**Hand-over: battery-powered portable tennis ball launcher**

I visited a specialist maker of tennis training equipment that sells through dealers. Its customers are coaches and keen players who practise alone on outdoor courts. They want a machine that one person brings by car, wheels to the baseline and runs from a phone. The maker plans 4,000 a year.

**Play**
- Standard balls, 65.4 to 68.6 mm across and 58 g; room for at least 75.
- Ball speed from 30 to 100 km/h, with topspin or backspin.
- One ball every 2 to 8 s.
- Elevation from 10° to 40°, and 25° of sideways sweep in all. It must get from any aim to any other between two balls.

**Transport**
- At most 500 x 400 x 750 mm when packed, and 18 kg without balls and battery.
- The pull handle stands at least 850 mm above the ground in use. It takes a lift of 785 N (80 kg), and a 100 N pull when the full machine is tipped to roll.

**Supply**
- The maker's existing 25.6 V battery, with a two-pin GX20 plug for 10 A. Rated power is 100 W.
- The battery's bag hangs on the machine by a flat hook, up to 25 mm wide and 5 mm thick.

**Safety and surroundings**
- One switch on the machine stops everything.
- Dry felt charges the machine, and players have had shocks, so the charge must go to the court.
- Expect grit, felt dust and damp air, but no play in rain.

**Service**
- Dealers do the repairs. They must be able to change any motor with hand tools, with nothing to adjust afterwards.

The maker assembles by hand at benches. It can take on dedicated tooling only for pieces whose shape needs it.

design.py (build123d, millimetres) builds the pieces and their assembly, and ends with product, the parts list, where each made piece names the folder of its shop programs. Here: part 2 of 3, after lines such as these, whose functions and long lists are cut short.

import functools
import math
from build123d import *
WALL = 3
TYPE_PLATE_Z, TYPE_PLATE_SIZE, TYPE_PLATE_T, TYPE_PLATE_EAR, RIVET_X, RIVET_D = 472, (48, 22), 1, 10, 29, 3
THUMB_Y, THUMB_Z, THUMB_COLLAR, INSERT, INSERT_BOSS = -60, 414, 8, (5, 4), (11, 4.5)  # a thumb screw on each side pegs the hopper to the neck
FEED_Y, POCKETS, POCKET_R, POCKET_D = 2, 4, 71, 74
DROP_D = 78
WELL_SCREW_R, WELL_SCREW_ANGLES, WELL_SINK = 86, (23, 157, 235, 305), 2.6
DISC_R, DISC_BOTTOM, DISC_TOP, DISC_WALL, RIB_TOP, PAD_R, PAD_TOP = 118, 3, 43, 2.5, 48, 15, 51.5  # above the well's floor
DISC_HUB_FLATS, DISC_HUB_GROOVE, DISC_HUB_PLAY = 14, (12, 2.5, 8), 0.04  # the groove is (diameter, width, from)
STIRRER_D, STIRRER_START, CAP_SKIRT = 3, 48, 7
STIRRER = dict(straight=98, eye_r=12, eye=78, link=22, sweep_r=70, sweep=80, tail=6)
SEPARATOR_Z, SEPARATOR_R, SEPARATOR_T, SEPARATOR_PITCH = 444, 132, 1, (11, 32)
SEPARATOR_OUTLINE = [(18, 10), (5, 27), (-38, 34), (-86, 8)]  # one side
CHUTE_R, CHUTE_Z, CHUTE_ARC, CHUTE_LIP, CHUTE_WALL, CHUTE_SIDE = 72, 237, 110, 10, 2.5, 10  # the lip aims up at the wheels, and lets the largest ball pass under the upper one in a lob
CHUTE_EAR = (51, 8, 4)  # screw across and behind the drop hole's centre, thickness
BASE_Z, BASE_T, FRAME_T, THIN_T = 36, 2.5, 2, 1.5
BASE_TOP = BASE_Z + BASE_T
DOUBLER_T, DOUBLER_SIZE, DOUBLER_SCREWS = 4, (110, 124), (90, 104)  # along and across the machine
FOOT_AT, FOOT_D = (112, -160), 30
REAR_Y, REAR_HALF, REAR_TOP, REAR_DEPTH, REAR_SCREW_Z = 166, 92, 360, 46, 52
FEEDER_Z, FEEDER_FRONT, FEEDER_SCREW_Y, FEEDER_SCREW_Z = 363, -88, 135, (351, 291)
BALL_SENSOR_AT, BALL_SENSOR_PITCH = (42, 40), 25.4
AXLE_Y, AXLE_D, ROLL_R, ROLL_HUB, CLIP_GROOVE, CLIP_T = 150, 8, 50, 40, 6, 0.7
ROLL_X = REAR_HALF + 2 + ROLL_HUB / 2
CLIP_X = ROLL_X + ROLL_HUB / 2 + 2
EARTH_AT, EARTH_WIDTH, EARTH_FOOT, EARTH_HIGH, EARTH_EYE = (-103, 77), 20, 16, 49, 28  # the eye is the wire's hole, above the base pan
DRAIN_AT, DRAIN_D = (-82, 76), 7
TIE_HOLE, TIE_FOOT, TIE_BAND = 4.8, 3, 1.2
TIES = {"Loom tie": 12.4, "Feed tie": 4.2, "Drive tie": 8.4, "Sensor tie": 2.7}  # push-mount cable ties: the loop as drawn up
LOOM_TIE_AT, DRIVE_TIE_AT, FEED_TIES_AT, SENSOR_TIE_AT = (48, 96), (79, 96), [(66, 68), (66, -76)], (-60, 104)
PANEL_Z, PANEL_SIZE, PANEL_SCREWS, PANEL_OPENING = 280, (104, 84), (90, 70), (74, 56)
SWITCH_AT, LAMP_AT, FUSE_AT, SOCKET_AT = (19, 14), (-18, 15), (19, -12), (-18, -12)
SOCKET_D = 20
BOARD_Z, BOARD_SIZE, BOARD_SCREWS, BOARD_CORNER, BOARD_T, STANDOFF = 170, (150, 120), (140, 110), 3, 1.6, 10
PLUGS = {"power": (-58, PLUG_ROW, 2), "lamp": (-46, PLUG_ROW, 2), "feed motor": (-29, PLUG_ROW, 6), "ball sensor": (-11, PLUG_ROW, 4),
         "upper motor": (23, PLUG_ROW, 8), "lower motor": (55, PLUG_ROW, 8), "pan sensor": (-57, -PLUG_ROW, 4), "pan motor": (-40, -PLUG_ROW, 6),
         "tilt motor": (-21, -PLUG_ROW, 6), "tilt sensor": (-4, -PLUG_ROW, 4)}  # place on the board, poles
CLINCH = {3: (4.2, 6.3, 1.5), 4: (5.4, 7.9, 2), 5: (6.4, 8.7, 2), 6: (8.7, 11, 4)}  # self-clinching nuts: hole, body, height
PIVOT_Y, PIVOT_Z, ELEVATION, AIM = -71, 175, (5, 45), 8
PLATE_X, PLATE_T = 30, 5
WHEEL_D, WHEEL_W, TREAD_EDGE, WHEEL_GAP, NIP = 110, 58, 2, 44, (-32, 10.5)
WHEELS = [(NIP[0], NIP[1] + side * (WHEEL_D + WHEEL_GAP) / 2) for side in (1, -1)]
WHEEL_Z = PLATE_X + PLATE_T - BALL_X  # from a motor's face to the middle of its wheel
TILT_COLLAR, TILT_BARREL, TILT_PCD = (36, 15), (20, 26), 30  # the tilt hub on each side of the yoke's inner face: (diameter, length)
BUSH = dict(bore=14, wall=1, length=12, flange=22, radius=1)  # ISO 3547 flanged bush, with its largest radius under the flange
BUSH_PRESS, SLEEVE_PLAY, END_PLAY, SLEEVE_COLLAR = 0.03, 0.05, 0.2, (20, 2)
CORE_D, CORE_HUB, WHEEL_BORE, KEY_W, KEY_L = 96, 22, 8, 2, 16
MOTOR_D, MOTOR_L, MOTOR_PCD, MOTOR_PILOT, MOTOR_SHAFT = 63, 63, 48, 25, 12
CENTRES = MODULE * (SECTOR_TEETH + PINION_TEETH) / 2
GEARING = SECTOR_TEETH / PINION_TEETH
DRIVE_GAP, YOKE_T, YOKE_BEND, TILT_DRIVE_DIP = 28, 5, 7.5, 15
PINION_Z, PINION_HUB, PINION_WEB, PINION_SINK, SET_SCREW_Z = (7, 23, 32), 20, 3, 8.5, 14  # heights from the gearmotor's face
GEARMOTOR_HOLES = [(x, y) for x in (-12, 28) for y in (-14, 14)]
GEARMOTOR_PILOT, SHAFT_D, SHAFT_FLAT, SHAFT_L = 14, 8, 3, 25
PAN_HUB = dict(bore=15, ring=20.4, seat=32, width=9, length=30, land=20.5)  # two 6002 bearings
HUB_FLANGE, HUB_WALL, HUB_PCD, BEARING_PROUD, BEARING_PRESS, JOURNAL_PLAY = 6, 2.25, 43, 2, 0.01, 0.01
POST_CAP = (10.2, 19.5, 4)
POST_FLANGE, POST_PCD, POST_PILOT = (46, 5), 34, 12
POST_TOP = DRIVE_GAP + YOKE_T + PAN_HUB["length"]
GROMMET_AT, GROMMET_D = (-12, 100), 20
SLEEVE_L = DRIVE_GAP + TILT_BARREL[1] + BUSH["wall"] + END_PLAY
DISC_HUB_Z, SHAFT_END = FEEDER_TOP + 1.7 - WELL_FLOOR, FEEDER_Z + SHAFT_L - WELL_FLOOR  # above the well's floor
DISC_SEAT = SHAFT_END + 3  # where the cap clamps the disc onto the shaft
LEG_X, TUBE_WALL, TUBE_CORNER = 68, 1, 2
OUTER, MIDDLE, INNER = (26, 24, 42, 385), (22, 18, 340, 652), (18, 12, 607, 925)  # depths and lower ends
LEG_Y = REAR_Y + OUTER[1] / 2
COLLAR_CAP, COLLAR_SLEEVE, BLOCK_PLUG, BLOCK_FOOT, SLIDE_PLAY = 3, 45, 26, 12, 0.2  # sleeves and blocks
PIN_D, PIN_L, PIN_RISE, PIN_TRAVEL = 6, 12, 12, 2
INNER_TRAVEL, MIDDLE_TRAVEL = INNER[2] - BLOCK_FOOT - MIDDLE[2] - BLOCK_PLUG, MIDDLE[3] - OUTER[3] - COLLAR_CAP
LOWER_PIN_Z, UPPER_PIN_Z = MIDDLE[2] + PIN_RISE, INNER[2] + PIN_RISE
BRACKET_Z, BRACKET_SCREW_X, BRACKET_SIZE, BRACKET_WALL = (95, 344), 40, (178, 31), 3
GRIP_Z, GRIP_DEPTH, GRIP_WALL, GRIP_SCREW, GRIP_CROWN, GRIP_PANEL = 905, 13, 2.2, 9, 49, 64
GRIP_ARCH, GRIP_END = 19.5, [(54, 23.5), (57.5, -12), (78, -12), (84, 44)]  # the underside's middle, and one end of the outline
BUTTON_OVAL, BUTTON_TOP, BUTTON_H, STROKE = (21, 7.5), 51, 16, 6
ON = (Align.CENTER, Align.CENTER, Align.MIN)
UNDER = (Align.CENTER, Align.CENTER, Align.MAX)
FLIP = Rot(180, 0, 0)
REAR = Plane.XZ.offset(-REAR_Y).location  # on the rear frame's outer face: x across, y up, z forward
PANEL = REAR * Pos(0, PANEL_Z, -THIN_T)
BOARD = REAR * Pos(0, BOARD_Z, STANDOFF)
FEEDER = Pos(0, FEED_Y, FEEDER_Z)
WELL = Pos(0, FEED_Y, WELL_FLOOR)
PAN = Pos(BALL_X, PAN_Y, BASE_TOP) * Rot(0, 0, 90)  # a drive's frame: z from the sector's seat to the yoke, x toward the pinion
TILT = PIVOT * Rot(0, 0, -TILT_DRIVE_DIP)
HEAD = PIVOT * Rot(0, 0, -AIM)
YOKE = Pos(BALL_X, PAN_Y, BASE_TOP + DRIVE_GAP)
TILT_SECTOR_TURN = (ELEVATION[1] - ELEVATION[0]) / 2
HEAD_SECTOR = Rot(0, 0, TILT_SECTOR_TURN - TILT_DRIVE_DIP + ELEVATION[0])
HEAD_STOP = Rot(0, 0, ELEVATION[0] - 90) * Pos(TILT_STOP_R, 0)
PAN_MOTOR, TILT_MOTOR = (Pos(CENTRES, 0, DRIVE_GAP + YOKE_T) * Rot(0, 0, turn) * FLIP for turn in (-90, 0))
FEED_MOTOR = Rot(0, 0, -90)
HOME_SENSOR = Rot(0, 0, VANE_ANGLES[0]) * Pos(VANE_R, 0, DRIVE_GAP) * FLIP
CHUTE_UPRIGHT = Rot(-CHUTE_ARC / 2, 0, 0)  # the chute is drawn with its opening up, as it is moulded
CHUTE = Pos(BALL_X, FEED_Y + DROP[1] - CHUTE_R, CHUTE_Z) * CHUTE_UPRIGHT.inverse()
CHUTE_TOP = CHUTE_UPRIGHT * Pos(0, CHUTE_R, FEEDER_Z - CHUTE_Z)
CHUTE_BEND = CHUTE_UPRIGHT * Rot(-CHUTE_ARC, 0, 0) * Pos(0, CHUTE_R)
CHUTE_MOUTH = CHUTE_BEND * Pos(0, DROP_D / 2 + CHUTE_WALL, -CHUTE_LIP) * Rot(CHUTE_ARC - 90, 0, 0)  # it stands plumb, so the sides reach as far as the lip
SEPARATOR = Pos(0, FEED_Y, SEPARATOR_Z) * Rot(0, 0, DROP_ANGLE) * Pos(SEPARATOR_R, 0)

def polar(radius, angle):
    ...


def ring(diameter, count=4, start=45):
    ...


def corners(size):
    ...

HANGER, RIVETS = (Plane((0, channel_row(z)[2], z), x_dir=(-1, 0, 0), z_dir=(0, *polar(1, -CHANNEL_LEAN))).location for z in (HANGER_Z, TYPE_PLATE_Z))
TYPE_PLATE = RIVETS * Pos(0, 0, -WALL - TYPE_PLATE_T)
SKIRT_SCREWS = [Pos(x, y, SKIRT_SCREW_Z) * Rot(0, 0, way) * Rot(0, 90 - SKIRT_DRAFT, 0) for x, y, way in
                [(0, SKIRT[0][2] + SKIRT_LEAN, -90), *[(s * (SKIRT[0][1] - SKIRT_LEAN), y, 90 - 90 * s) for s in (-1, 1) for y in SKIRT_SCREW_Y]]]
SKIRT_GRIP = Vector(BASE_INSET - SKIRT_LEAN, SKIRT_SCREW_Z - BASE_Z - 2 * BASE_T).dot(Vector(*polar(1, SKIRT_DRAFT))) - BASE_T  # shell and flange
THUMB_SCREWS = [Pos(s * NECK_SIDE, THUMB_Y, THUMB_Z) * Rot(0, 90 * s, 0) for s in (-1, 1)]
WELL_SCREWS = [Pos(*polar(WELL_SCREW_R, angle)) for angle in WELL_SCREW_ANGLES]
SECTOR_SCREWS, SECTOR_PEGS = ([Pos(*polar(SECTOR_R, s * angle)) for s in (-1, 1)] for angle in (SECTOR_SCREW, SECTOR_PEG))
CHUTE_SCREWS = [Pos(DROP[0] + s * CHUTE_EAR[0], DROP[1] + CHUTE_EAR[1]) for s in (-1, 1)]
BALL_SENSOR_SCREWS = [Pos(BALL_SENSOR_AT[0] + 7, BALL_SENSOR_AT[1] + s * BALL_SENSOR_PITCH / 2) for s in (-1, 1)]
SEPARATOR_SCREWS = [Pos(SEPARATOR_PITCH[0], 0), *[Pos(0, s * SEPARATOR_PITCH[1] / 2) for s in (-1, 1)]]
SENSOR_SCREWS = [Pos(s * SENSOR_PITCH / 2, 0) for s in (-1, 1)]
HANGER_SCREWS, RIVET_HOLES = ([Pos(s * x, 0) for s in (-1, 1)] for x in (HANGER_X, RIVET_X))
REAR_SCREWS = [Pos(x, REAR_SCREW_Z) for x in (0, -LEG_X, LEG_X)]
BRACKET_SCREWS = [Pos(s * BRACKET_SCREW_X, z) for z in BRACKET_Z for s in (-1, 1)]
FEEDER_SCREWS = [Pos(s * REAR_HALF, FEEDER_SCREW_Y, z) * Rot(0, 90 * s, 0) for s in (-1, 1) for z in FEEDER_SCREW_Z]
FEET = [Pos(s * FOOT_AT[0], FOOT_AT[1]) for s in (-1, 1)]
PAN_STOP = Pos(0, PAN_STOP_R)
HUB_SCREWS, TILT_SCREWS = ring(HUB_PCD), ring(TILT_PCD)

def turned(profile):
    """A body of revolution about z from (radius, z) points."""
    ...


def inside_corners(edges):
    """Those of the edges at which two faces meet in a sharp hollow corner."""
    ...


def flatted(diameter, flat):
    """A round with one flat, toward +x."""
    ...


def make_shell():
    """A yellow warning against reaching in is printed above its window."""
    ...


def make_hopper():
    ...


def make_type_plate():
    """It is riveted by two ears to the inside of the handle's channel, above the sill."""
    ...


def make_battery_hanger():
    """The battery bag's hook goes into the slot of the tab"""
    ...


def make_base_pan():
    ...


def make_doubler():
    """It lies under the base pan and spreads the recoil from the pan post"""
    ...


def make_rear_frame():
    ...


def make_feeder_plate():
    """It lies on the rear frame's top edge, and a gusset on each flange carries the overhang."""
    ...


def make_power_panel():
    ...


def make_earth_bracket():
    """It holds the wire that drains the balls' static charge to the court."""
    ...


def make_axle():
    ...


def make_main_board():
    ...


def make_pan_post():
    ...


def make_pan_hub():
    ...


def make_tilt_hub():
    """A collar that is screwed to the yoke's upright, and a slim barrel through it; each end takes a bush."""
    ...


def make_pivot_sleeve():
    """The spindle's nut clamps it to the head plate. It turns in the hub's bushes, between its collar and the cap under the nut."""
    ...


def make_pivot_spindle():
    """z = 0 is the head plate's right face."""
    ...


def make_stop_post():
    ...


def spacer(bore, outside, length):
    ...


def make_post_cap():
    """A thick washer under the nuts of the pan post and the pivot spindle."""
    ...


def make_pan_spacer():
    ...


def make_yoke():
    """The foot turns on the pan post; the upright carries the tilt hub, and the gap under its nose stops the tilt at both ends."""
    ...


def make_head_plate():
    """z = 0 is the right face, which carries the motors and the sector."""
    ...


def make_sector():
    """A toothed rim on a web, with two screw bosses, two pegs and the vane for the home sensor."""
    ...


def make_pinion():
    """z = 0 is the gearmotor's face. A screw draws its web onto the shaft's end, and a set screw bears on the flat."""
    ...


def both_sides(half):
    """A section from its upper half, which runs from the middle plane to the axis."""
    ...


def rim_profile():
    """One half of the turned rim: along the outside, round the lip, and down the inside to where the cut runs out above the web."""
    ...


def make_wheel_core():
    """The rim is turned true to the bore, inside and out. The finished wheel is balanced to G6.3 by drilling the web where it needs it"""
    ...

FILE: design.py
def make_tread(stock=0.0):
    """It is bonded to the rim, and wraps round both its lips."""
    rim = rim_profile()[:6]
    with BuildPart() as tread:
        Cylinder(WHEEL_D / 2 + stock, WHEEL_W)
        fillet(tread.edges().filter_by(GeomType.CIRCLE), TREAD_EDGE)
        add(turned(both_sides([*rim, (rim[-1][0], WHEEL_W / 2), (0, WHEEL_W / 2)])), mode=Mode.SUBTRACT)
    return tread.part


# ---------------------------------------------------------------- Feeder
@functools.cache
def disc_form(inset=0):
    """The feed disc as a full body, with a funnel round each pocket; with an inset, the hollow under it."""
    pocket = POCKET_D / 2 + inset
    funnel = [(0, 0), (pocket, 0), (pocket + 1, 24 - inset / 3), (pocket + 15.5, 45 - inset / 3), (0, 45 - inset / 3)]
    with BuildPart() as form:
        with BuildSketch(Plane.XZ) as section:
            Polygon((0, DISC_BOTTOM), (DISC_R - inset, DISC_BOTTOM), (DISC_R - 1 - inset, DISC_TOP - inset), (0, DISC_TOP - inset), align=None)
            fillet(section.vertices().group_by(Axis.Y)[-1].sort_by(Axis.X)[-1], 4 - inset)
        revolve(axis=Axis.Z)
        with PolarLocations(POCKET_R, POCKETS):
            add(turned(funnel), mode=Mode.SUBTRACT)
        with Locations((0, 0, DISC_TOP - inset)):
            Cone(PAD_R - 1 - inset, PAD_R - 1.3 - inset, PAD_TOP - DISC_TOP, align=ON)
    return form.part


def disc_hub_form():
    """Hexagon bar with a groove that keys it into the disc."""
    diameter, width, start = DISC_HUB_GROOVE
    with BuildPart() as form:
        with BuildSketch(Plane.XY.offset(DISC_HUB_Z)):
            RegularPolygon(DISC_HUB_FLATS / 2, 6, major_radius=False)
        extrude(amount=SHAFT_END - DISC_HUB_Z)
        add(turned([(diameter / 2, start), (DISC_HUB_FLATS, start), (DISC_HUB_FLATS, start + width), (diameter / 2, start + width)]), mode=Mode.SUBTRACT)
    return form.part


def disc_hub_bore():
    return flatted(SHAFT_D + DISC_HUB_PLAY, SHAFT_FLAT + DISC_HUB_PLAY / 2)


def make_disc_hub():
    """The feed disc is moulded over it, and it takes the torque from the gearmotor's flat"""
    with BuildPart() as hub:
        add(disc_hub_form())
        extrude(Pos(0, 0, DISC_HUB_Z) * disc_hub_bore(), amount=SHAFT_END - DISC_HUB_Z, mode=Mode.SUBTRACT)
        with Locations((0, 0, DISC_HUB_Z)):
            Cone(SHAFT_D / 2 + 0.5, SHAFT_D / 2 - 1.5, 2, align=ON, mode=Mode.SUBTRACT)
    return hub.part


def make_feed_disc():
    with BuildPart() as rib:
        with BuildSketch(Plane.YZ.offset(PAD_R - 3)):
            Polygon((-1.6, 35), (1.6, 35), (1.1, RIB_TOP), (-1.1, RIB_TOP), align=None)
        extrude(amount=DISC_R - PAD_R - 2)
        split(bisect_by=Plane((DISC_R - 6, 0, DISC_TOP), z_dir=(-1, 0, -1)))
    with BuildPart() as disc:
        add(disc_form())
        with PolarLocations(0, POCKETS, 180 / POCKETS):
            add(rib.part)
        add(disc_form(DISC_WALL), mode=Mode.SUBTRACT)
        with Locations((0, 0, DISC_BOTTOM)):
            Cone(PAD_R - 3.8, PAD_R - 3.1, PAD_TOP - DISC_BOTTOM, align=ON)
        fillet(inside_corners(disc.edges().filter_by_position(Axis.Z, DISC_TOP - 18, DISC_TOP - 2)), DISC_WALL / 2)  # under the top and the funnels
        fillet(inside_corners(disc.edges().filter_by_position(Axis.Z, DISC_TOP - 0.01, DISC_TOP + 0.01)), DISC_WALL / 2)  # round the pad and along the ribs
        add(disc_hub_form(), mode=Mode.SUBTRACT)
        add(turned([(0, DISC_SEAT), (8.9, DISC_SEAT), (9.3, DISC_TOP), (10.6, DISC_TOP), (10.8, PAD_TOP), (0, PAD_TOP)]), mode=Mode.SUBTRACT)
        Hole(2.25)
    return disc.part


def stirrer_path():
    """A straight arm, an eye round the centre screw and a swept arm, in the plane z = 0."""
    size = STIRRER
    eye = CenterArc((0, 0), size["eye_r"], STIRRER_START, size["eye"], mode=Mode.PRIVATE)
    with BuildLine() as path:
        Line(eye @ 0 - (eye % 0) * size["straight"], eye @ 0)
        add(eye)
        link = Line(eye @ 1, eye @ 1 + (eye % 1) * size["link"])
        arm = JernArc(link @ 1, link % 1, size["sweep_r"], size["sweep"])
        Line(arm @ 1, arm @ 1 + (arm % 1) * size["tail"])
    return path.wire()


def make_stirrer():
    path = stirrer_path()
    with BuildPart() as wire:
        with BuildSketch(Plane(path @ 0, z_dir=path % 0)):
            Circle(STIRRER_D / 2)
        sweep(path=path)
    return wire.part


def hub_cap_form():
    with BuildPart() as form:
        with Locations((0, 0, -CAP_SKIRT)):
            Cone(PAD_R + 3, PAD_R + 2.3, CAP_SKIRT + STIRRER_D + DISC_WALL, align=ON)
        fillet(form.edges().group_by(Axis.Z)[-1], 2)
    return form.part


def make_hub_cap():
    """It holds the stirrer on the disc's pad, z = 0, and its stem clamps the disc; the arms leave through two notches, and four more key it to the ribs"""
    stem = DISC_SEAT - PAD_TOP
    with BuildPart() as cap:
        add(hub_cap_form())
        add(turned([(0, -CAP_SKIRT), (0, STIRRER_D), (PAD_R - 0.3, STIRRER_D), (PAD_R, -CAP_SKIRT)]), mode=Mode.SUBTRACT)
        add(turned([(2.6, stem), (4.4, stem), (4.75, STIRRER_D), (2.25, STIRRER_D)]))
        Hole(2.25)
        for angle, way in ((STIRRER_START, -1), (STIRRER_START + STIRRER["eye"], 1)):
            with BuildSketch(Plane(Rot(0, 0, angle) * Pos(STIRRER["eye_r"], 0) * Rot(90, 0, 0))):
                Polygon((-2, -CAP_SKIRT), (2, -CAP_SKIRT), (1.65, STIRRER_D), (-1.65, STIRRER_D), align=None)
            extrude(amount=-way * 20, mode=Mode.SUBTRACT)
        for at in ring(2 * PAD_R - 2, POCKETS, 180 / POCKETS):
            with BuildSketch(Plane((at.position.X, at.position.Y, 0), z_dir=at.position, x_dir=(-at.position.Y, at.position.X, 0))):
                Polygon((-1.45, -CAP_SKIRT), (1.45, -CAP_SKIRT), (1.3, RIB_TOP - PAD_TOP + 0.3), (-1.3, RIB_TOP - PAD_TOP + 0.3), align=None)
            extrude(amount=5, mode=Mode.SUBTRACT)
    return cap.part


def make_separator():
    """A leaf of spring steel over the drop hole: it holds back the next ball, and gives way to one that rides high"""
    with BuildPart() as plate:
        with BuildSketch() as face:
            Polygon(*SEPARATOR_OUTLINE, *[(x, -y) for x, y in reversed(SEPARATOR_OUTLINE)], align=None)
            fillet(face.vertices().filter_by(lambda v: v.X > 0), 5)
            fillet(face.vertices().filter_by(lambda v: v.X == SEPARATOR_OUTLINE[2][0]), 45)
            fillet(face.vertices().group_by(Axis.X)[0], 10)
            with Locations(*SEPARATOR_SCREWS):
                Circle(2.25, mode=Mode.SUBTRACT)
        extrude(amount=SEPARATOR_T)
    return plate.part


@functools.cache
def chute_form(inset=0, lift=0):
    """The chute as a full body: a straight drop, a bend and a short rising lip; with an inset, the ball's way, which stands out by lift."""
    radius, side = DROP_D / 2 + CHUTE_WALL - inset, CHUTE_SIDE + lift
    start, end = Plane(CHUTE_UPRIGHT * Pos(0, CHUTE_R)), Plane(CHUTE_BEND)
    x, y = polar(radius, 5)
    flare = x + (side + y) * math.tan(math.radians(5))
    with BuildSketch() as section:
        with BuildLine():
            ThreePointArc((x, y), (0, radius), (-x, y))
            Polyline((-x, y), (-flare, -side), (flare, -side), (x, y))
        make_face()
    with BuildPart() as form:
        extrude(start * section.sketch, amount=FEEDER_Z - CHUTE_Z + lift, dir=start.z_dir)
        revolve(end * section.sketch, axis=Axis.X, revolution_arc=CHUTE_ARC)
        extrude(end * section.sketch, amount=CHUTE_LIP + DROP_D / 2, dir=-end.z_dir)
        split(bisect_by=Plane(CHUTE_MOUTH).offset(-lift))
    return form.part


@functools.cache
def chute_moulding():
    across, behind, thick = CHUTE_EAR
    with BuildPart() as chute:
        add(chute_form())
        with BuildSketch(Plane(CHUTE_TOP)) as ears:
            Polygon((-across - 9, -CHUTE_SIDE), (across + 9, -CHUTE_SIDE), (across + 8, behind + 9), (20, 35), (-20, 35), (-across - 8, behind + 9), align=None)
        extrude(amount=-thick)
        add(chute_form(CHUTE_WALL, 1), mode=Mode.SUBTRACT)
    return chute.part


def make_chute():
    with BuildPart() as chute:
        add(chute_moulding())
        with Locations(*[CHUTE_TOP * Pos(s * CHUTE_EAR[0], CHUTE_EAR[1]) for s in (-1, 1)]):
            Cylinder(2.25, CHUTE_EAR[2], align=UNDER, mode=Mode.SUBTRACT)
    return chute.part


# ---------------------------------------------------------------- Handle
# The handle is one bought unit; the rods and springs that work its lock pins are left out
SIDE, BACK, FRONT = (1, 0, 0), (0, 1, 0), (0, -1, 0)


def tube_plan(tube, inset=0.0):
    with BuildSketch() as face:
        RectangleRounded(tube[0] - 2 * inset, tube[1] - 2 * inset, TUBE_CORNER - inset)
    return face.sketch


def leg_tube(size, locks, *holes):
    """locks are the heights in the product at which a pin passes its side; other holes are (height, wall, diameter)."""
    with BuildPart() as tube:
        extrude(tube_plan(size) - tube_plan(size, TUBE_WALL), amount=size[3] - size[2])
        for z, wall, diameter in (*[(z, SIDE, PIN_D + 0.2) for z in locks], *holes):
            with BuildSketch(Plane((0, 0, z - size[2]), z_dir=wall)):
                Circle(diameter / 2)
            extrude(amount=size[0], mode=Mode.SUBTRACT)
    return tube.part


def make_outer_tube():
    """The hole in its back lets the driver through to the screw at its foot."""
    return leg_tube(OUTER, (LOWER_PIN_Z, LOWER_PIN_Z - MIDDLE_TRAVEL), (REAR_SCREW_Z, FRONT, 5.5), (REAR_SCREW_Z, BACK, 10.5))


def make_middle_tube():
    return leg_tube(MIDDLE, (LOWER_PIN_Z, UPPER_PIN_Z, UPPER_PIN_Z - INNER_TRAVEL))


def make_inner_tube():
    return leg_tube(INNER, (UPPER_PIN_Z,), *[(GRIP_Z + GRIP_SCREW, wall, 3) for wall in (FRONT, BACK)])


def collar(tube, slider):
    """A cap on the tube's end, z = 0, with a sleeve that guides and stops the next tube."""
    with BuildPart() as part:
        extrude(tube_plan(tube, -1.5), amount=COLLAR_CAP)
        extrude(tube_plan(tube, TUBE_WALL), amount=-COLLAR_SLEEVE)
        extrude(tube_plan(slider, -SLIDE_PLAY), amount=COLLAR_SLEEVE, both=True, mode=Mode.SUBTRACT)
    return part.part


def make_lower_collar():
    return collar(OUTER, MIDDLE)


def make_upper_collar():
    return collar(MIDDLE, INNER)


def lock_block(tube, guide):
    """It plugs a tube's lower end, z = 0, and houses that stage's lock; its foot slides in the next tube and stops under that tube's collar."""
    with BuildPart() as block:
        extrude(tube_plan(tube, TUBE_WALL), amount=BLOCK_PLUG)
        extrude(tube_plan(guide, TUBE_WALL + SLIDE_PLAY), amount=-BLOCK_FOOT)
        with BuildSketch(Plane((guide[0] / 2, 0, PIN_RISE), z_dir=SIDE)):
            Circle(PIN_D / 2 + 0.1)
        extrude(amount=-PIN_L - PIN_TRAVEL, mode=Mode.SUBTRACT)
    return block.part


def make_lower_lock_block():
    return lock_block(MIDDLE, OUTER)


def make_upper_lock_block():
    return lock_block(INNER, MIDDLE)


def make_lock_pin():
    """z = 0 is its nose."""
    with BuildPart() as pin:
        Cylinder(PIN_D / 2, PIN_L, align=UNDER)
        chamfer(pin.edges().group_by(Axis.Z)[-1], 0.2)
    return pin.part


@functools.cache
def grip_form(inset=0):
    """One half of the grip as a full body: x along it, y up from the legs' mouths, z out from the parting."""
    with BuildPart() as form:
        with BuildSketch() as outline:
            with BuildLine():
                right, left = Polyline(*GRIP_END), Polyline(*[(-x, y) for x, y in GRIP_END])
                ThreePointArc(right @ 1, (0, GRIP_CROWN), left @ 1)
                ThreePointArc(left @ 0, (0, GRIP_ARCH), right @ 0)
            make_face()
            fillet(outline.vertices().group_by(Axis.Y)[-1], 15)
            fillet(outline.vertices().filter_by(lambda v: abs(v.Y - GRIP_END[0][1]) < 0.01), 5)
            if inset:
                offset(amount=-inset)
        extrude(amount=GRIP_DEPTH - inset)
        fillet(form.edges().group_by(Axis.Z)[-1].filter_by(lambda e: e.center().Y > -8), 10 - inset)
        split(bisect_by=Plane((0, inset, 0), z_dir=(0, 1, -0.02)))
    return form.part


def grip_openings():
    """The mouths for the two tubes and the opening for the button."""
    with BuildPart() as cutter:
        with BuildSketch(Plane.XZ.offset(-GRIP_SCREW / 2)):
            with GridLocations(2 * LEG_X, 0, 2, 1):
                RectangleRounded(INNER[0] + 0.2, INNER[1] + 0.1, TUBE_CORNER)
        extrude(amount=GRIP_SCREW)
        with BuildSketch(Plane.XZ.offset(-GRIP_CROWN - 3)):
            Ellipse(BUTTON_OVAL[0] + 0.25, BUTTON_OVAL[1] + 0.25)
        extrude(amount=12)
    return cutter.part


def make_grip_half():
    face = INNER[1] / 2
    with BuildPart() as inside:
        with Locations(*[(s * LEG_X, GRIP_SCREW, face) for s in (-1, 1)]):
            Cone(4.4, 4.7, GRIP_DEPTH, align=ON)
        with Locations((0, BUTTON_TOP - BUTTON_H - STROKE, 0)):  # the button's lower stop
            Box(2 * BUTTON_OVAL[0], 2, GRIP_DEPTH, align=(Align.CENTER, Align.MAX, Align.MIN))
        with Locations(*[(s * (BUTTON_OVAL[0] + 3), BUTTON_TOP - BUTTON_H + 3, 0) for s in (-1, 1)]):  # and its upper stops
            Box(4, 2, GRIP_DEPTH, align=(Align.CENTER, Align.MIN, Align.MIN))
        add(grip_form(GRIP_WALL / 2), mode=Mode.INTERSECT)
    with BuildPart() as panel:  # it stands a little proud along the top
        with BuildSketch():
            with BuildLine():
                ThreePointArc((-GRIP_PANEL, GRIP_CROWN - 8.5), (0, GRIP_CROWN - 5.6), (GRIP_PANEL, GRIP_CROWN - 8.5))
                Polyline((GRIP_PANEL, GRIP_CROWN - 8.5), (GRIP_PANEL, GRIP_CROWN + 3), (-GRIP_PANEL, GRIP_CROWN + 3), (-GRIP_PANEL, GRIP_CROWN - 8.5))
            make_face()
        extrude(amount=GRIP_DEPTH + 1, taper=1)
        add(grip_form(-0.4), mode=Mode.INTERSECT)
    with BuildPart() as grip:
        add(grip_form())
        add(panel.part)
        add(grip_form(GRIP_WALL), mode=Mode.SUBTRACT)
        add(inside.part)
        add(grip_openings(), mode=Mode.SUBTRACT)
        with Locations(*[(s * LEG_X, GRIP_SCREW, face + GRIP_WALL) for s in (-1, 1)]):
            Cone(2.95, 3.15, GRIP_DEPTH - face, align=ON, mode=Mode.SUBTRACT)
            Cylinder(1.6, GRIP_WALL, align=UNDER, mode=Mode.SUBTRACT)
    return grip.part


def oval(z, less):
    with BuildSketch(Plane.XY.offset(z)) as face:
        Ellipse(BUTTON_OVAL[0] - less, BUTTON_OVAL[1] - less)
    return face.sketch


def make_button():
    """An oval cap with a lug at each end."""
    with BuildPart() as button:
        loft([oval(0, 0), oval(BUTTON_H - 1.5, 0.3), oval(BUTTON_H, 1.6)], ruled=True)
        Box(2 * BUTTON_OVAL[0] + 10, 4, 3, align=ON)
    return button.part


def bracket_form(inset=0):
    """Its long sides lean 3 degrees, since the mould shuts on them across the notches; its ends lean 1."""
    high = OUTER[1] + BRACKET_WALL - inset
    with BuildPart() as form:
        for z in (0, high):
            with BuildSketch(Plane.XY.offset(z)):
                RectangleRounded(*[size - 2 * (inset + z * math.tan(math.radians(lean))) for size, lean in zip(BRACKET_SIZE, (1, 3))], 7 - inset)
        loft(ruled=True)
        fillet(form.edges().group_by(Axis.Z)[-1], 1.5 * BRACKET_WALL - inset)
    return form.part


def bracket_notches():
    half = OUTER[0] / 2
    with BuildPart() as cutter:
        with BuildSketch(Plane.XZ):
            with GridLocations(2 * LEG_X, 0, 2, 1):
                Polygon((-half - 0.35, 0), (half + 0.35, 0), (half + 0.05, OUTER[1]), (-half - 0.05, OUTER[1]), align=None)
        extrude(amount=BRACKET_SIZE[1], both=True)
    return cutter.part


def make_leg_bracket():
    """It holds both outer tubes to the rear frame, z = 0"""
    with BuildPart() as bracket:
        add(bracket_form())
        add(bracket_form(BRACKET_WALL), mode=Mode.SUBTRACT)
        with GridLocations(2 * BRACKET_SCREW_X, 0, 2, 1):
            Cone(7.4, 7.8, OUTER[1], align=ON)
            fillet(inside_corners(bracket.edges()), BRACKET_WALL / 2)
            Cylinder(2.75, 3, align=ON, mode=Mode.SUBTRACT)
            with Locations((0, 0, 3)):
                Cone(5.2, 5.6, OUTER[1], align=ON, mode=Mode.SUBTRACT)
        add(bracket_notches(), mode=Mode.SUBTRACT)
    return bracket.part


def make_motor_flange():
    """Wheel motor: z = 0 is its mounting face, and the shaft points to +z."""
    with BuildPart() as flange:
        add(turned([(MOTOR_SHAFT / 2 + 0.5, 2), (MOTOR_PILOT / 2, 2), (MOTOR_PILOT / 2, 0), (MOTOR_D / 2, 0), (MOTOR_D / 2, -5), (28, -5), (28, -9), (MOTOR_SHAFT / 2 + 0.5, -9)]))
        with Locations(*ring(MOTOR_PCD, start=0)):
            Cylinder(2, 7, align=UNDER, mode=Mode.SUBTRACT)
    return flange.part


def make_motor_case():
    radius, bore = MOTOR_D / 2, MOTOR_SHAFT / 2 + 0.02
    return turned([(bore, -9), (28, -9), (28, -5), (radius, -5), (radius, -29), (radius - 1, -29.5), (radius - 1, -31), (radius, -31.5),
                   (radius, 2 - MOTOR_L), (radius - 2, -MOTOR_L), (0, -MOTOR_L), (0, 7 - MOTOR_L), (bore, 7 - MOTOR_L)])


def make_motor_rotor():
    seat, end, big, small = WHEEL_Z - CORE_HUB / 2 - 1.6, WHEEL_Z + CORE_HUB / 2, MOTOR_SHAFT / 2, WHEEL_BORE / 2 - 0.005
    with BuildPart() as rotor:
        add(turned([(0, 7.1 - MOTOR_L), (big, 7.1 - MOTOR_L), (big, seat), (small, seat), (small, end - 0.5), (3, end - 0.5), (3, end + 10), (2.4, end + 10.6), (0, end + 10.6)]))
        with Locations((WHEEL_BORE / 2 - 1.2, 0, WHEEL_Z)):  # DIN 6885 keyway
            Box(KEY_W, KEY_W, KEY_L, align=(Align.MIN, Align.CENTER, Align.CENTER), mode=Mode.SUBTRACT)
    return rotor.part


def make_wheel_key():
    with BuildPart() as key:
        Box(KEY_W, KEY_W, KEY_L, align=(Align.MIN, Align.CENTER, Align.CENTER))
    return key.part


@functools.cache
def make_gearmotor():
    """Worm gearmotor of frame 5840-31 with an encoder: z = 0 is its mounting face, and the motor lies along +x."""
    with BuildPart() as motor:
        with BuildSketch():
            with Locations((9, 0)):
                RectangleRounded(58, 40, 6)
        extrude(amount=-32)
        Cylinder(GEARMOTOR_PILOT / 2, 2, align=ON)
        with Locations(Pos(38, 0, -16.5) * Rot(0, 90, 0)):
            add(turned([(0, 0), (15.5, 0), (15.5, 56), (14.5, 57), (14.5, 67), (13, 68), (0, 68)]))
        with Locations(*GEARMOTOR_HOLES):
            Cylinder(2, 8, align=UNDER, mode=Mode.SUBTRACT)
        with Locations((0, 0, 2)):
            Cylinder(SHAFT_D / 2 + 0.02, 28.1, align=UNDER, mode=Mode.SUBTRACT)
    return motor.part


@functools.cache
def make_gearmotor_shaft():
    with BuildPart() as shaft:
        with Locations((0, 0, -26)):
            Cylinder(SHAFT_D / 2 - 0.005, 26 + 3.5, align=ON)
        with BuildSketch(Plane.XY.offset(3.5)):
            add(flatted(SHAFT_D - 0.01, SHAFT_FLAT))
        extrude(amount=SHAFT_L - 3.5)
        chamfer(shaft.edges().group_by(Axis.Z)[-1], 0.4)
        with Locations((0, 0, SHAFT_L)):
            Cylinder(2, 12, align=UNDER, mode=Mode.SUBTRACT)
    return shaft.part


def make_home_sensor():
    with BuildPart() as sensor:
        with BuildSketch():
            SlotOverall(25.4, 6.4)
            with Locations(*SENSOR_SCREWS):
                Circle(1.6, mode=Mode.SUBTRACT)
        extrude(amount=3)
        with GridLocations(7.6, 0, 2, 1):
            Box(4.4, 6.4, 10.8, align=ON)
    return sensor.part


def make_ball_sensor():
    with BuildPart() as sensor:
        Box(20, 31, 10.8, align=UNDER)
        with Locations((-10, 6, -5.4)):
            Box(1, 14, 7)
        with Locations(*[(7, s * BALL_SENSOR_PITCH / 2) for s in (-1, 1)]):
            Hole(1.5)
    return sensor.part


def make_transport_wheel():
    half = [(AXLE_D / 2 + 0.1, ROLL_HUB / 2), (10, ROLL_HUB / 2), (10, 3), (37, 3), (38, 12), (ROLL_R, 12)]
    with BuildPart() as wheel:
        add(turned([*half, *[(r, -z) for r, z in reversed(half)]]))
        fillet(wheel.edges().filter_by(GeomType.CIRCLE).group_by(SortBy.RADIUS)[-1], 7)
        with PolarLocations(23.5, 6):
            Box(29, 2.5, 18)
    return wheel.part


def make_foot():
    return turned([(0, 8), (3, 8), (3, 0), (FOOT_D / 2, 0), (FOOT_D / 2 - 2, 2 - BASE_Z), (FOOT_D / 2 - 4, -BASE_Z), (0, -BASE_Z)])


def make_grommet(bore, hole, sheet):
    inner, neck, lip = bore / 2, hole / 2, (hole - bore) / 5
    return turned([(inner, -2), (neck, -2), (neck + lip, 0), (neck, 0), (neck, sheet), (neck + 3 * lip, sheet), (neck + 3 * lip, sheet + 2), (inner, sheet + 2)])


def make_cable_tie(loop):
    """z = 0 is the sheet's face; the cables run along x."""
    stem = TIE_HOLE / 2 - 0.05
    with BuildPart() as tie:
        add(turned([(0, TIE_FOOT + 0.6), (2.3, TIE_FOOT + 0.6), (5, 1), (5, 0), (stem, 0), (stem, -BASE_T), (stem + 0.6, -BASE_T), (1.5, -BASE_T - 2.5), (0, -BASE_T - 2.5)]))
        with BuildSketch(Plane.YZ):
            with Locations((0, TIE_FOOT + TIE_BAND + loop / 2)):
                Circle(loop / 2 + TIE_BAND)
                Circle(loop / 2, mode=Mode.SUBTRACT)
        extrude(amount=1.8, both=True)
    return tie.part


def make_switch():
    with BuildPart() as switch:
        Box(19, 12.7, 11, align=UNDER)
        with Locations((0, 0, -11)):
            Box(7.8, 4.8, 6.1, align=UNDER)
        Box(21, 15, 2, align=ON)
        with BuildSketch(Plane.XZ):
            Polygon((-8.3, 2), (8.3, 2), (8.3, 5.1), (-8.3, 3.1), align=None)
        extrude(amount=5, both=True)
    return switch.part


def make_lamp():
    return turned([(0, 4), (2, 3.6), (3, 2), (5, 1.5), (5, 0), (4, 0), (4, -12), (3, -12), (3, -18), (0, -18)])


def make_fuse_holder():
    return turned([(0, 9), (5.5, 9), (6, 3), (7.5, 3), (7.5, 0), (6, 0), (6, -11), (5, -11), (5, -24), (1.5, -24), (1.5, -29), (0, -29)])


def make_power_socket():
    radius = SOCKET_D / 2
    with BuildPart() as socket:
        add(turned([(0, -4), (radius - 1.7, -4), (radius - 1.7, 6), (radius, 6), (radius, 1.5), (radius + 1.5, 1.5), (radius + 1.5, 0), (radius, 0), (radius, -11), (0, -11)]))
        with GridLocations(6, 0, 2, 1):
            with Locations((0, 0, -16)):
                Cylinder(1.25, 19, align=ON)
    return socket.part


@functools.cache
def make_connector(poles):
    """A Micro-Fit 3.0 header with its keyed, latching plug in it."""
    with BuildPart() as connector:
        Box(1.5 * poles + 3.65, 7.4, 9.9, align=ON)
        Box(1.5 * poles + 0.85, 6.8, 17.5, align=ON)
        with Locations((0, -4.6, 6)):
            Box(3.4, 2.6, 11.5, align=ON)
    return connector.part


# ---------------------------------------------------------------- Standard parts
HEADS = {"pan": {3: (5.6, 2.4), 4: (8, 3.1), 5: (9.5, 3.7)}, "button": {4: (7.6, 2.2), 5: (9.5, 2.75)}, "tapping": {4.2: (8, 3.5)}}


@functools.cache
def make_screw(kind, d, length):
    (across, high), radius = HEADS[kind][d], d / 2
    tip = (0.1 * d, 0.8 * d) if kind == "tapping" else (0.38 * d, 0.12 * d)
    with BuildPart() as screw:
        with BuildSketch(Plane.XZ):
            with BuildLine():
                rim, crown = (across / 2, high * (0.15 if kind == "button" else 0.45)), (across * (0.2 if kind == "button" else 0.3), high)
                Polyline(crown, (0, high), (0, -length), (tip[0], -length), (radius, tip[1] - length), (radius, 0), (across / 2, 0), rim)
                RadiusArc(rim, crown, -across * 0.55)
            make_face()
        revolve(axis=Axis.Z)
        with BuildSketch(Plane.XY.offset(high)):
            if kind == "button":
                RegularPolygon(0.31 * d, 6, major_radius=False)
            else:
                Rectangle(0.52 * across, 0.2 * d)
                Rectangle(0.2 * d, 0.52 * across)
        extrude(amount=-0.55 * high, mode=Mode.SUBTRACT)
    return screw.part


def make_cap_screw(length):
    with BuildPart() as screw:
        add(turned([(0, 4), (3.15, 4), (3.5, 3.6), (3.5, 0), (2, 0), (2, 0.5 - length), (1.5, -length), (0, -length)]))
        with BuildSketch(Plane.XY.offset(4)):
            RegularPolygon(1.5, 6, major_radius=False)
        extrude(amount=-2.2, mode=Mode.SUBTRACT)
    return screw.part


def make_thumb_screw():
    """DIN 464 M4 x 6; z = 0 is the end of its collar."""
    with BuildPart() as screw:
        add(turned([(0, 9.5), (7.6, 9.5), (8, 9.1), (8, 6.4), (7.6, 6), (THUMB_COLLAR / 2, 6), (THUMB_COLLAR / 2, 0), (2, 0), (2, -5.5), (1.5, -6), (0, -6)]))
        with Locations(*[Pos(0, 0, 6) * at for at in ring(16.2, 24)]):  # the knurl
            Cylinder(0.45, 3.5, align=ON, mode=Mode.SUBTRACT)
    return screw.part


def make_set_screw():
    with BuildPart() as screw:
        add(turned([(0, 0), (2, 0), (2, -5.5), (1.5, -6), (0, -6)]))
        with BuildSketch():
            RegularPolygon(1, 6, major_radius=False)
        extrude(amount=-2.3, mode=Mode.SUBTRACT)
    return screw.part


@functools.cache
def make_nut(d, flats, high, insert=0):
    with BuildPart() as nut:
        with BuildSketch():
            RegularPolygon(flats / 2, 6, major_radius=False)
        extrude(amount=high)
        edge = 0.06 * flats
        add(turned([(0, 0), (flats / 2, 0), (0.58 * flats, edge), (0.58 * flats, high - edge), (flats / 2, high), (0, high)]), mode=Mode.INTERSECT)
        if insert:
            with Locations((0, 0, high)):
                Cone(0.47 * flats, 0.4 * flats, insert, align=ON)
        Hole(d / 2)
    return nut.part


def sleeve(bore, outside, high):
    return turned([(bore / 2, 0), (outside / 2, 0), (outside / 2, high), (bore / 2, high)])


def make_insert():
    diameter, length = INSERT
    return turned([(2, 0), (diameter / 2, 0), (diameter / 2, -length), (2, -length)])


def make_rivet(grip):
    """As set, with a round head at each end."""
    shank, rim, high = RIVET_D / 2, 0.875 * RIVET_D, 0.6 * RIVET_D
    with BuildPart() as rivet:
        with BuildSketch(Plane.XZ):
            with BuildLine():
                RadiusArc((0, high), (rim, 0), (rim**2 + high**2) / (2 * high))
                Polyline((rim, 0), (shank, 0), (shank, -grip / 2), (0, -grip / 2), (0, high))
            make_face()
        revolve(axis=Axis.Z)
        mirror(about=Plane.XY.offset(-grip / 2))
    return rivet.part


def make_clinch_nut(d):
    hole, body, high = CLINCH[d]
    return turned([(d / 2, -0.9), (hole / 2, -0.9), (hole / 2, 0), (body / 2, 0), (body / 2, high), (d / 2, high)])


def make_inner_ring(size):
    return spacer(size["bore"], size["ring"], size["width"])


def make_outer_ring(size):
    return spacer(size["ring"] + 0.1, size["seat"], size["width"])


def make_tilt_bush():
    """z = 0 is the underside of its flange."""
    wall, end = BUSH["wall"], BUSH["wall"] - BUSH["length"]
    bore, outside, flange = BUSH["bore"] / 2, BUSH["bore"] / 2 + wall + BUSH_PRESS / 2, BUSH["flange"] / 2
    with BuildPart() as bush:
        add(turned([(bore, end), (outside - 0.4, end), (outside, end + 0.8), (outside, 0), (flange, 0), (flange, wall), (bore + 0.6, wall), (bore, wall - 0.6)]))
        fillet(inside_corners(bush.edges()), BUSH["radius"])
    return bush.part


def make_clip():
    with BuildPart() as clip:
        with BuildSketch():
            Circle(6)
            Circle(CLIP_GROOVE / 2, mode=Mode.SUBTRACT)
            Polygon((0, -2.6), (6, -2.6), (6, 2.6), (0, 2.6), align=None, mode=Mode.SUBTRACT)
        extrude(amount=CLIP_T)
    return clip.part


# ---------------------------------------------------------------- Assembly
if __name__ == "__main__":
    up = lambda z: Pos(0, 0, z)
    DRIVES = [(PAN, PAN_MOTOR, 0), (TILT, TILT_MOTOR, TILT_SECTOR_TURN + ELEVATION[0] - AIM)]
    AIM_MOTORS = [frame * motor for frame, motor, _ in DRIVES]

    PINIONS = [frame * Pos(CENTRES, 0, DRIVE_GAP + YOKE_T) * Rot(0, 0, -GEARING * turn) * FLIP for frame, _, turn in DRIVES]
    PAN_HUB_AT, TILT_HUB_AT = PAN * up(DRIVE_GAP + YOKE_T), TILT * up(DRIVE_GAP)
    PAN_BEARINGS = [PAN_HUB_AT * up(z) for z in (-BEARING_PROUD, PAN_HUB["length"] - PAN_HUB["width"])]
    MOTORS = [HEAD * Pos(*at) * FLIP for at in WHEELS]
    ROLLS = [Pos(0, AXLE_Y, ROLL_R) * Rot(0, 90 * s, 0) for s in (-1, 1)]
    LEGS = [Pos(s * LEG_X, LEG_Y) for s in (-1, 1)]
    BUTTON = Pos(0, LEG_Y, GRIP_Z + BUTTON_TOP - BUTTON_H)
    GRIPS = [Pos(0, LEG_Y, GRIP_Z) * Rot(0, 0, turn) * Rot(90, 0, 0) for turn in (0, 180)]
    ALONG_X = Rot(0, 90, 0)
    LOWER_PINS, UPPER_PINS = ([leg * Pos(tube[0] / 2, 0, z) * ALONG_X for leg in LEGS] for tube, z in ((OUTER, LOWER_PIN_Z), (MIDDLE, UPPER_PIN_Z)))
    DOUBLER = PAN * up(-BASE_T - DOUBLER_T)
    LOOM_TIE, DRIVE_TIE, *FEED_TIES = (Pos(*at, FEEDER_Z) * Rot(0, 0, -90) * FLIP for at in (LOOM_TIE_AT, DRIVE_TIE_AT, *FEED_TIES_AT))
    SENSOR_TIE = Pos(*SENSOR_TIE_AT, BASE_TOP) * Rot(0, 0, -90)
    on_panel = lambda at: PANEL * Pos(*at) * FLIP
    plugs = lambda poles: [BOARD * Pos(x, y, BOARD_T) * make_connector(poles) for x, y, n in PLUGS.values() if n == poles]
    pan_head, button_head, tapping = (functools.partial(make_screw, kind) for kind in HEADS)
    sector, pinion, core, tread, grip, bracket = make_sector(), make_pinion(), make_wheel_core(), make_tread(), make_grip_half(), make_leg_bracket()

    assembly = Compound(children=[
        up(BASE_Z) * make_base_pan(),  # Base pan-1
        *[at * up(BASE_TOP) * make_clinch_nut(6) for at in FEET],  # Clinch nut M6
        *[REAR * at * up(FRAME_T + BASE_T) * make_clinch_nut(5) for at in REAR_SCREWS],  # Clinch nut M5
        *[PAN * at * make_clinch_nut(5) for at in corners(DOUBLER_SCREWS)],  # Doubler nut
        *[at * up(-SKIRT_GRIP) * FLIP * make_clinch_nut(4) for at in SKIRT_SCREWS],  # Skirt nut
        Pos(*EARTH_AT, BASE_Z) * FLIP * make_clinch_nut(4),  # Earth nut-1
        *[at * up(BASE_Z) * make_foot() for at in FEET],  # Foot
        Pos(*EARTH_AT, BASE_TOP) * make_earth_bracket(),  # Earth bracket-1
        Pos(*EARTH_AT, BASE_TOP + THIN_T) * pan_head(4, 6),  # Earth screw-1
        Pos(*DRAIN_AT, BASE_Z) * make_grommet(3, DRAIN_D, BASE_T),  # Drain grommet-1
        SENSOR_TIE * make_cable_tie(TIES["Sensor tie"]),  # Sensor tie-1
        DOUBLER * make_doubler(),  # Doubler-1
        *[DOUBLER * at * FLIP * pan_head(5, 10) for at in corners(DOUBLER_SCREWS)],  # Doubler screw
        PAN * make_pan_post(),  # Pan post-1
        *[DOUBLER * at * FLIP * button_head(5, 12) for at in ring(POST_PCD)],  # Post screw
        PAN * sector,  # Sector-1
        HEAD * HEAD_SECTOR * sector,  # Sector-2
        *[frame * at * FLIP * tapping(4.2, 16) for frame in (DOUBLER, HEAD * HEAD_SECTOR * up(-PLATE_T)) for at in SECTOR_SCREWS],  # Sector screw
        *[at * make_stop_post() for at in (PAN * PAN_STOP, HEAD * HEAD_STOP)],  # Stop post
        *[at * FLIP * button_head(5, 12) for at in (DOUBLER * PAN_STOP, HEAD * HEAD_STOP * up(-PLATE_T))],  # Stop screw

        YOKE * make_yoke(),  # Yoke-1
        PAN_HUB_AT * make_pan_hub(),  # Pan hub-1
        *[at * make_outer_ring(PAN_HUB) for at in PAN_BEARINGS],  # Pan bearing outer ring
        *[at * make_inner_ring(PAN_HUB) for at in PAN_BEARINGS],  # Pan bearing inner ring
        PAN_BEARINGS[0] * up(PAN_HUB["width"]) * make_pan_spacer(),  # Pan spacer-1
        PAN * up(POST_TOP) * make_post_cap(),  # Post cap-1
        PAN * up(POST_TOP + POST_CAP[2]) * make_nut(10, 16, 8.4, 3),  # Lock nut M10-1
        TILT_HUB_AT * make_tilt_hub(),  # Tilt hub-1
        *[TILT_HUB_AT * at * make_tilt_bush() for at in (up(-TILT_COLLAR[1]) * FLIP, up(TILT_BARREL[1]))],  # Tilt bush
        *[PAN_HUB_AT * at * up(-YOKE_T) * FLIP * button_head(4, 10) for at in HUB_SCREWS],  # Hub screw
        *[TILT_HUB_AT * at * up(YOKE_T) * button_head(4, 10) for at in TILT_SCREWS],  # Hub screw
        *[at * make_gearmotor() for at in AIM_MOTORS],  # Aim gearmotor
        *[at * make_gearmotor_shaft() for at in PINIONS],  # Aim gearmotor shaft
        *[motor * Pos(*at, YOKE_T) * button_head(4, 12) for motor in AIM_MOTORS for at in GEARMOTOR_HOLES],  # Aim motor screw
        *[at * pinion for at in PINIONS],  # Pinion
        *[at * Pos(SHAFT_FLAT + 6, 0, SET_SCREW_Z) * ALONG_X * make_set_screw() for at in PINIONS],  # Set screw
        *[at * up(SHAFT_L + PINION_WEB) * button_head(4, 10) for at in PINIONS],  # Pinion screw
        *[frame * HOME_SENSOR * make_home_sensor() for frame in (PAN, TILT)],  # Home sensor
        *[frame * HOME_SENSOR * at * up(3) * pan_head(3, 6) for frame in (PAN, TILT) for at in SENSOR_SCREWS],  # Sensor screw
        Pos(PLATE_X + PLATE_T + DRIVE_GAP, *GROMMET_AT) * ALONG_X * make_grommet(15, GROMMET_D, YOKE_T),  # Grommet-1

        HEAD * make_head_plate(),  # Head plate-1
        HEAD * make_pivot_spindle(),  # Pivot spindle-1
        HEAD * make_pivot_sleeve(),  # Pivot sleeve-1
        HEAD * up(SLEEVE_L) * make_post_cap(),  # Post cap-2
        HEAD * up(SLEEVE_L + POST_CAP[2]) * make_nut(10, 16, 8.4, 3),  # Lock nut M10-2
        *[at * make_motor_flange() for at in MOTORS],  # Motor flange
        *[at * make_motor_case() for at in MOTORS],  # Motor case
        *[at * make_motor_rotor() for at in MOTORS],  # Motor rotor
        *[motor * at * up(PLATE_T) * pan_head(4, 10) for motor in MOTORS for at in ring(MOTOR_PCD, start=0)],  # Motor screw
        *[at * up(WHEEL_Z - CORE_HUB / 2 - 1.6) * sleeve(8.4, 16, 1.6) for at in MOTORS],  # Shoulder washer
        *[at * Pos(WHEEL_BORE / 2 - 1.2, 0, WHEEL_Z) * make_wheel_key() for at in MOTORS],  # Wheel key
        *[at * up(WHEEL_Z) * core for at in MOTORS],  # Wheel core
        *[at * up(WHEEL_Z) * tread for at in MOTORS],  # Tread
        *[at * up(WHEEL_Z + CORE_HUB / 2) * sleeve(6.4, 12, 1.6) for at in MOTORS],  # Wheel washer
        *[at * up(WHEEL_Z + CORE_HUB / 2 + 1.6) * make_nut(6, 10, 5.2, 1.8) for at in MOTORS],  # Wheel nut

        REAR * make_rear_frame(),  # Rear frame-1
        *[REAR * at * up(FRAME_T) * make_clinch_nut(5) for at in BRACKET_SCREWS],  # Clinch nut M5
        *[REAR * Pos(0, PANEL_Z, FRAME_T) * at * make_clinch_nut(4) for at in corners(PANEL_SCREWS)],  # Clinch nut M4
        *[at * up(-FRAME_T) * FLIP * make_clinch_nut(4) for at in FEEDER_SCREWS],  # Clinch nut M4
        *[REAR * Pos(0, BOARD_Z) * at * sleeve(3, 4.2, STANDOFF) for at in corners(BOARD_SCREWS)],  # Standoff
        REAR * REAR_SCREWS[0] * FLIP * pan_head(5, 8),  # Frame screw-1
        *[REAR * at * up(-TUBE_WALL) * FLIP * pan_head(5, 8) for at in REAR_SCREWS[1:]],  # Frame screw
        ROLLS[1] * make_axle(),  # Axle-1
        *[at * up(ROLL_X) * make_transport_wheel() for at in ROLLS],  # Transport wheel
        *[at * up(z) * sleeve(8.4, 16, 1.6) for z in (REAR_HALF, CLIP_X - 1.6) for at in ROLLS],  # Axle washer
        *[at * up(CLIP_X + 0.02) * make_clip() for at in ROLLS],  # Axle clip
        BOARD * make_main_board(),  # Main board-1
        *plugs(2),  # Connector 2 way
        *plugs(4),  # Connector 4 way
        *plugs(6),  # Connector 6 way
        *plugs(8),  # Connector 8 way
        *[BOARD * at * up(BOARD_T) * pan_head(3, 6) for at in corners(BOARD_SCREWS)],  # Board screw
        PANEL * make_power_panel(),  # Power panel-1
        on_panel(SWITCH_AT) * make_switch(),  # Power switch-1
        on_panel(LAMP_AT) * make_lamp(),  # Lamp-1
        on_panel(FUSE_AT) * make_fuse_holder(),  # Fuse holder-1
        on_panel(SOCKET_AT) * make_power_socket(),  # Power socket-1
        PANEL * Pos(*LAMP_AT, THIN_T) * make_nut(8, 13, 4),  # Lamp nut-1
        PANEL * Pos(*FUSE_AT, THIN_T) * make_nut(12, 18, 6),  # Fuse holder nut-1
        PANEL * Pos(*SOCKET_AT, THIN_T) * make_nut(SOCKET_D, 24, 3),  # Socket nut-1
        *[PANEL * at * FLIP * pan_head(4, 8) for at in corners(PANEL_SCREWS)],  # Panel screw

        FEEDER * make_feeder_plate(),  # Feeder plate-1
        *[FEEDER * at * FLIP * make_clinch_nut(4) for at in WELL_SCREWS],  # Clinch nut M4
        *[at * up(FRAME_T) * button_head(4, 8) for at in FEEDER_SCREWS],  # Feeder screw
        FEEDER * FEED_MOTOR * make_gearmotor(),  # Feed gearmotor-1
        FEEDER * make_gearmotor_shaft(),  # Feed gearmotor shaft-1
        *[FEEDER * FEED_MOTOR * Pos(*at, FRAME_T) * button_head(4, 8) for at in GEARMOTOR_HOLES],  # Feed motor screw
        CHUTE * make_chute(),  # Chute-1
        *[FEEDER * at * up(FRAME_T) * button_head(4, 12) for at in CHUTE_SCREWS],  # Chute screw
        *[FEEDER * at * up(-CHUTE_EAR[2]) * FLIP * make_nut(4, 7, 3.2, 1.8) for at in CHUTE_SCREWS],  # Chute nut
        FEEDER * Pos(*BALL_SENSOR_AT) * make_ball_sensor(),  # Ball sensor-1
        *[FEEDER * at * up(FRAME_T) * pan_head(3, 8) for at in BALL_SENSOR_SCREWS],  # Ball sensor screw
        LOOM_TIE * make_cable_tie(TIES["Loom tie"]),  # Loom tie-1
        DRIVE_TIE * make_cable_tie(TIES["Drive tie"]),  # Drive tie-1
        *[at * make_cable_tie(TIES["Feed tie"]) for at in FEED_TIES],  # Feed tie

        Location() * make_shell(),  # Shell-1
        *[at * pan_head(4, 8) for at in SKIRT_SCREWS],  # Skirt screw
        *[at * make_insert() for at in THUMB_SCREWS],  # Hopper insert
        *[WELL * at * up(-WELL_SINK) * button_head(4, 10) for at in WELL_SCREWS],  # Well screw
        FEEDER * up(FRAME_T) * sleeve(8.4, 16, 1.6),  # Thrust washer-1
        WELL * make_disc_hub(),  # Disc hub-1
        WELL * make_feed_disc(),  # Feed disc-1
        WELL * up(PAD_TOP + STIRRER_D / 2) * make_stirrer(),  # Stirrer-1
        WELL * up(PAD_TOP) * make_hub_cap(),  # Hub cap-1
        WELL * up(PAD_TOP + STIRRER_D + DISC_WALL) * make_cap_screw(50),  # Disc screw-1
        SEPARATOR * make_separator(),  # Separator-1
        *[SEPARATOR * at * up(SEPARATOR_T) * tapping(4.2, 16) for at in SEPARATOR_SCREWS],  # Separator screw

        *[leg * up(OUTER[2]) * make_outer_tube() for leg in LEGS],  # Outer tube
        *[leg * up(MIDDLE[2]) * make_middle_tube() for leg in LEGS],  # Middle tube
        *[leg * up(INNER[2]) * make_inner_tube() for leg in LEGS],  # Inner tube
        *[leg * up(OUTER[3]) * make_lower_collar() for leg in LEGS],  # Lower collar
        *[leg * up(MIDDLE[3]) * make_upper_collar() for leg in LEGS],  # Upper collar
        *[leg * up(MIDDLE[2]) * make_lower_lock_block() for leg in LEGS],  # Lower lock block
        *[leg * up(INNER[2]) * make_upper_lock_block() for leg in LEGS],  # Upper lock block
        *[at * make_lock_pin() for at in LOWER_PINS],  # Lower lock pin
        *[at * make_lock_pin() for at in UPPER_PINS],  # Upper lock pin
        BUTTON * make_button(),  # Button-1
        *[at * grip for at in GRIPS],  # Grip half
        *[at * Pos(s * LEG_X, GRIP_SCREW, INNER[1] / 2 + GRIP_WALL) * pan_head(3, 5) for at in GRIPS for s in (-1, 1)],  # Grip screw
        *[REAR * Pos(0, z) * FLIP * bracket for z in BRACKET_Z],  # Leg bracket
        *[REAR * at * up(-3) * FLIP * pan_head(5, 8) for at in BRACKET_SCREWS],  # Bracket screw

        Location() * make_hopper(),  # Hopper-1
        HANGER * make_battery_hanger(),  # Battery hanger-1
        *[HANGER * at * up(-WALL) * FLIP * button_head(4, 10) for at in HANGER_SCREWS],  # Hanger screw
        *[HANGER * at * up(THIN_T) * make_nut(4, 7, 3.2, 1.8) for at in HANGER_SCREWS],  # Hanger nut
        TYPE_PLATE * make_type_plate(),  # Type plate-1
        *[RIVETS * at * make_rivet(WALL + TYPE_PLATE_T) for at in RIVET_HOLES],  # Plate rivet
        *[at * make_thumb_screw() for at in THUMB_SCREWS],  # Hopper screw
    ])

    # ------------------------------------------------------------ Product
    def copies(name, last, first=1):
        return [f"{name}-{k}" for k in range(first, last + 1)]

    def point(frame, x=0, y=0, z=0):
        return [round(v, 3) for v in (frame * Pos(x, y, z)).position]

    def way(frame, x=0, y=0, z=1):
        return [round(v, 5) for v in (frame * Pos(x, y, z)).position - frame.position]

    def put(names, source=None, travel=0, **more):
        return {"put": [names] if isinstance(names, str) else names, **({"from": source, "travel": travel} if source else {}), **more}

    def group(name, *steps):
        return {"group": name, "steps": list(steps)}

    def made(name, material, finish, **more):
        return {name: {"folder": name.lower().replace(" ", "_"), "material": material, "finish": finish, **more}}

    def thread(d, pitch, start, end, male=False):
        return {"male": male, "d": d, "pitch": pitch, "from": list(start), "to": list(end)}

    def pan_bearing(k):
        return [f"Pan bearing outer ring-{k}", f"Pan bearing inner ring-{k}"]

    def hinge(name, on, moves, frame, axis=None, **more):
        return {"name": name, "type": "hinge", "on": on, "moves": moves, "at": point(frame), "axis": axis or way(frame), **more}

    def slide(name, on, moves, frame, axis, travel, **more):
        return {"name": name, "type": "slide", "on": on, "moves": moves, "at": point(frame), "axis": axis, "range": travel, **more}

    UP, DOWN, RIGHT, LEFT, AFT, FORE = [0, 0, 1], [0, 0, -1], [1, 0, 0], [-1, 0, 0], [0, 1, 0], [0, -1, 0]
    BLACK, POWDER, ZINC = "#1f2426 plastic", "#17191a paint", "zinc steel"
    SIDES = ((1, "left"), (2, "right"))
    WHEEL_MOTOR = "brushless motor 24 V 50 W 6500 rpm, 63 mm, with Hall sensors and two 6201 bearings"
    AIM_MOTOR = "DC worm gear motor 5840-31, 24 V 24 rpm 1.4 N m, self-locking, with Hall encoder"
    FEED_GEARMOTOR = "DC worm gear motor 5840-31, 24 V 10 rpm 3 N m, self-locking, with Hall encoder"
    HANDLE = "telescopic trolley handle, three aluminium stages, 80 kg, push-button lock drawn out and pushed in"
    TUBE, GUIDE, PLATED = ("aluminium 6063-T6", "black anodised"), ("acetal (POM)", "#3a3f41 plastic"), ("mild steel S235", ZINC)
    LEG_PARTS = {"Outer tube": TUBE, "Middle tube": TUBE, "Inner tube": TUBE, "Lower collar": GUIDE, "Upper collar": GUIDE,
                 "Lower lock block": GUIDE, "Upper lock block": GUIDE, "Lower lock pin": PLATED, "Upper lock pin": PLATED}
    GRIP_PARTS = {"Grip half": ("PA6-GF30", "#555957 plastic"), "Button": ("PA6-GF30", "#4a4e4d plastic"), "Grip screw": PLATED}
    LOWER_FREE, UPPER_FREE = ({f"{side} {stage} lock pin": -PIN_TRAVEL for _, side in SIDES} for stage in ("lower", "upper"))
    GEARMOTOR_THREADS = [thread(4, 0.7, (*at, 0), (*at, -8)) for at in GEARMOTOR_HOLES]
    SHAFT_THREADS = [thread(4, 0.7, (0, 0, SHAFT_L), (0, 0, SHAFT_L - 12))]
    TILT_RANGE = [limit - AIM for limit in ELEVATION]
    AIM_RATED, AIM_PEAK, AIM_SPEED = round(1.4 * GEARING * 0.95, 1), round(2.2 * GEARING * 0.95, 1), round(24 * 6 / GEARING)
    STANDARD = {
        "Clinch nut M4": "CLINCH M4", "Clinch nut M5": "CLINCH M5", "Clinch nut M6": "CLINCH M6", "Standoff": "STANDOFF M3x10",
        "Earth screw": "ISO7045 M4x6", "Post screw": "ISO7380 M5x12", "Sector screw": "TAPPING 4.2x16", "Stop screw": "ISO7380 M5x12",
        "Doubler nut": "CLINCH M5", "Skirt nut": "CLINCH M4", "Earth nut": "CLINCH M4", "Hopper insert": "INSERT M4x4", "Doubler screw": "ISO7045 M5x10", "Shoulder washer": "ISO7089 M8",
        "Pan bearing outer ring": "BEARING 6002", "Pan bearing inner ring": "BEARING 6002",
        "Lock nut M10": "ISO7040 M10", "Pinion screw": "ISO7380 M4x10", "Hub screw": "ISO7380 M4x10", "Aim motor screw": "ISO7380 M4x12", "Set screw": "ISO4026 M4x6",
        "Sensor screw": "ISO7045 M3x6", "Motor screw": "ISO7045 M4x10", "Wheel washer": "ISO7089 M6", "Wheel nut": "ISO7040 M6", "Frame screw": "ISO7045 M5x8",
        "Axle washer": "ISO7089 M8", "Axle clip": "DIN6799 6", "Board screw": "ISO7045 M3x6", "Power switch": "SWITCH rocker", "Lamp nut": "ISO4035 M8x1",
        "Fuse holder nut": "ISO4035 M12x1", "Panel screw": "ISO7045 M4x8", "Feeder screw": "ISO7380 M4x8", "Feed motor screw": "ISO7380 M4x8",
        "Chute screw": "ISO7380 M4x12", "Chute nut": "ISO10511 M4", "Ball sensor screw": "ISO7045 M3x8", "Skirt screw": "ISO7045 M4x8", "Well screw": "ISO7380 M4x10",
        "Thrust washer": "NYLON M8", "Disc screw": "ISO4762 M4x50", "Separator screw": "TAPPING 4.2x16", "Bracket screw": "ISO7045 M5x8",
        "Hanger screw": "ISO7380 M4x10", "Hanger nut": "ISO10511 M4", "Plate rivet": "RIVET 3x4"}
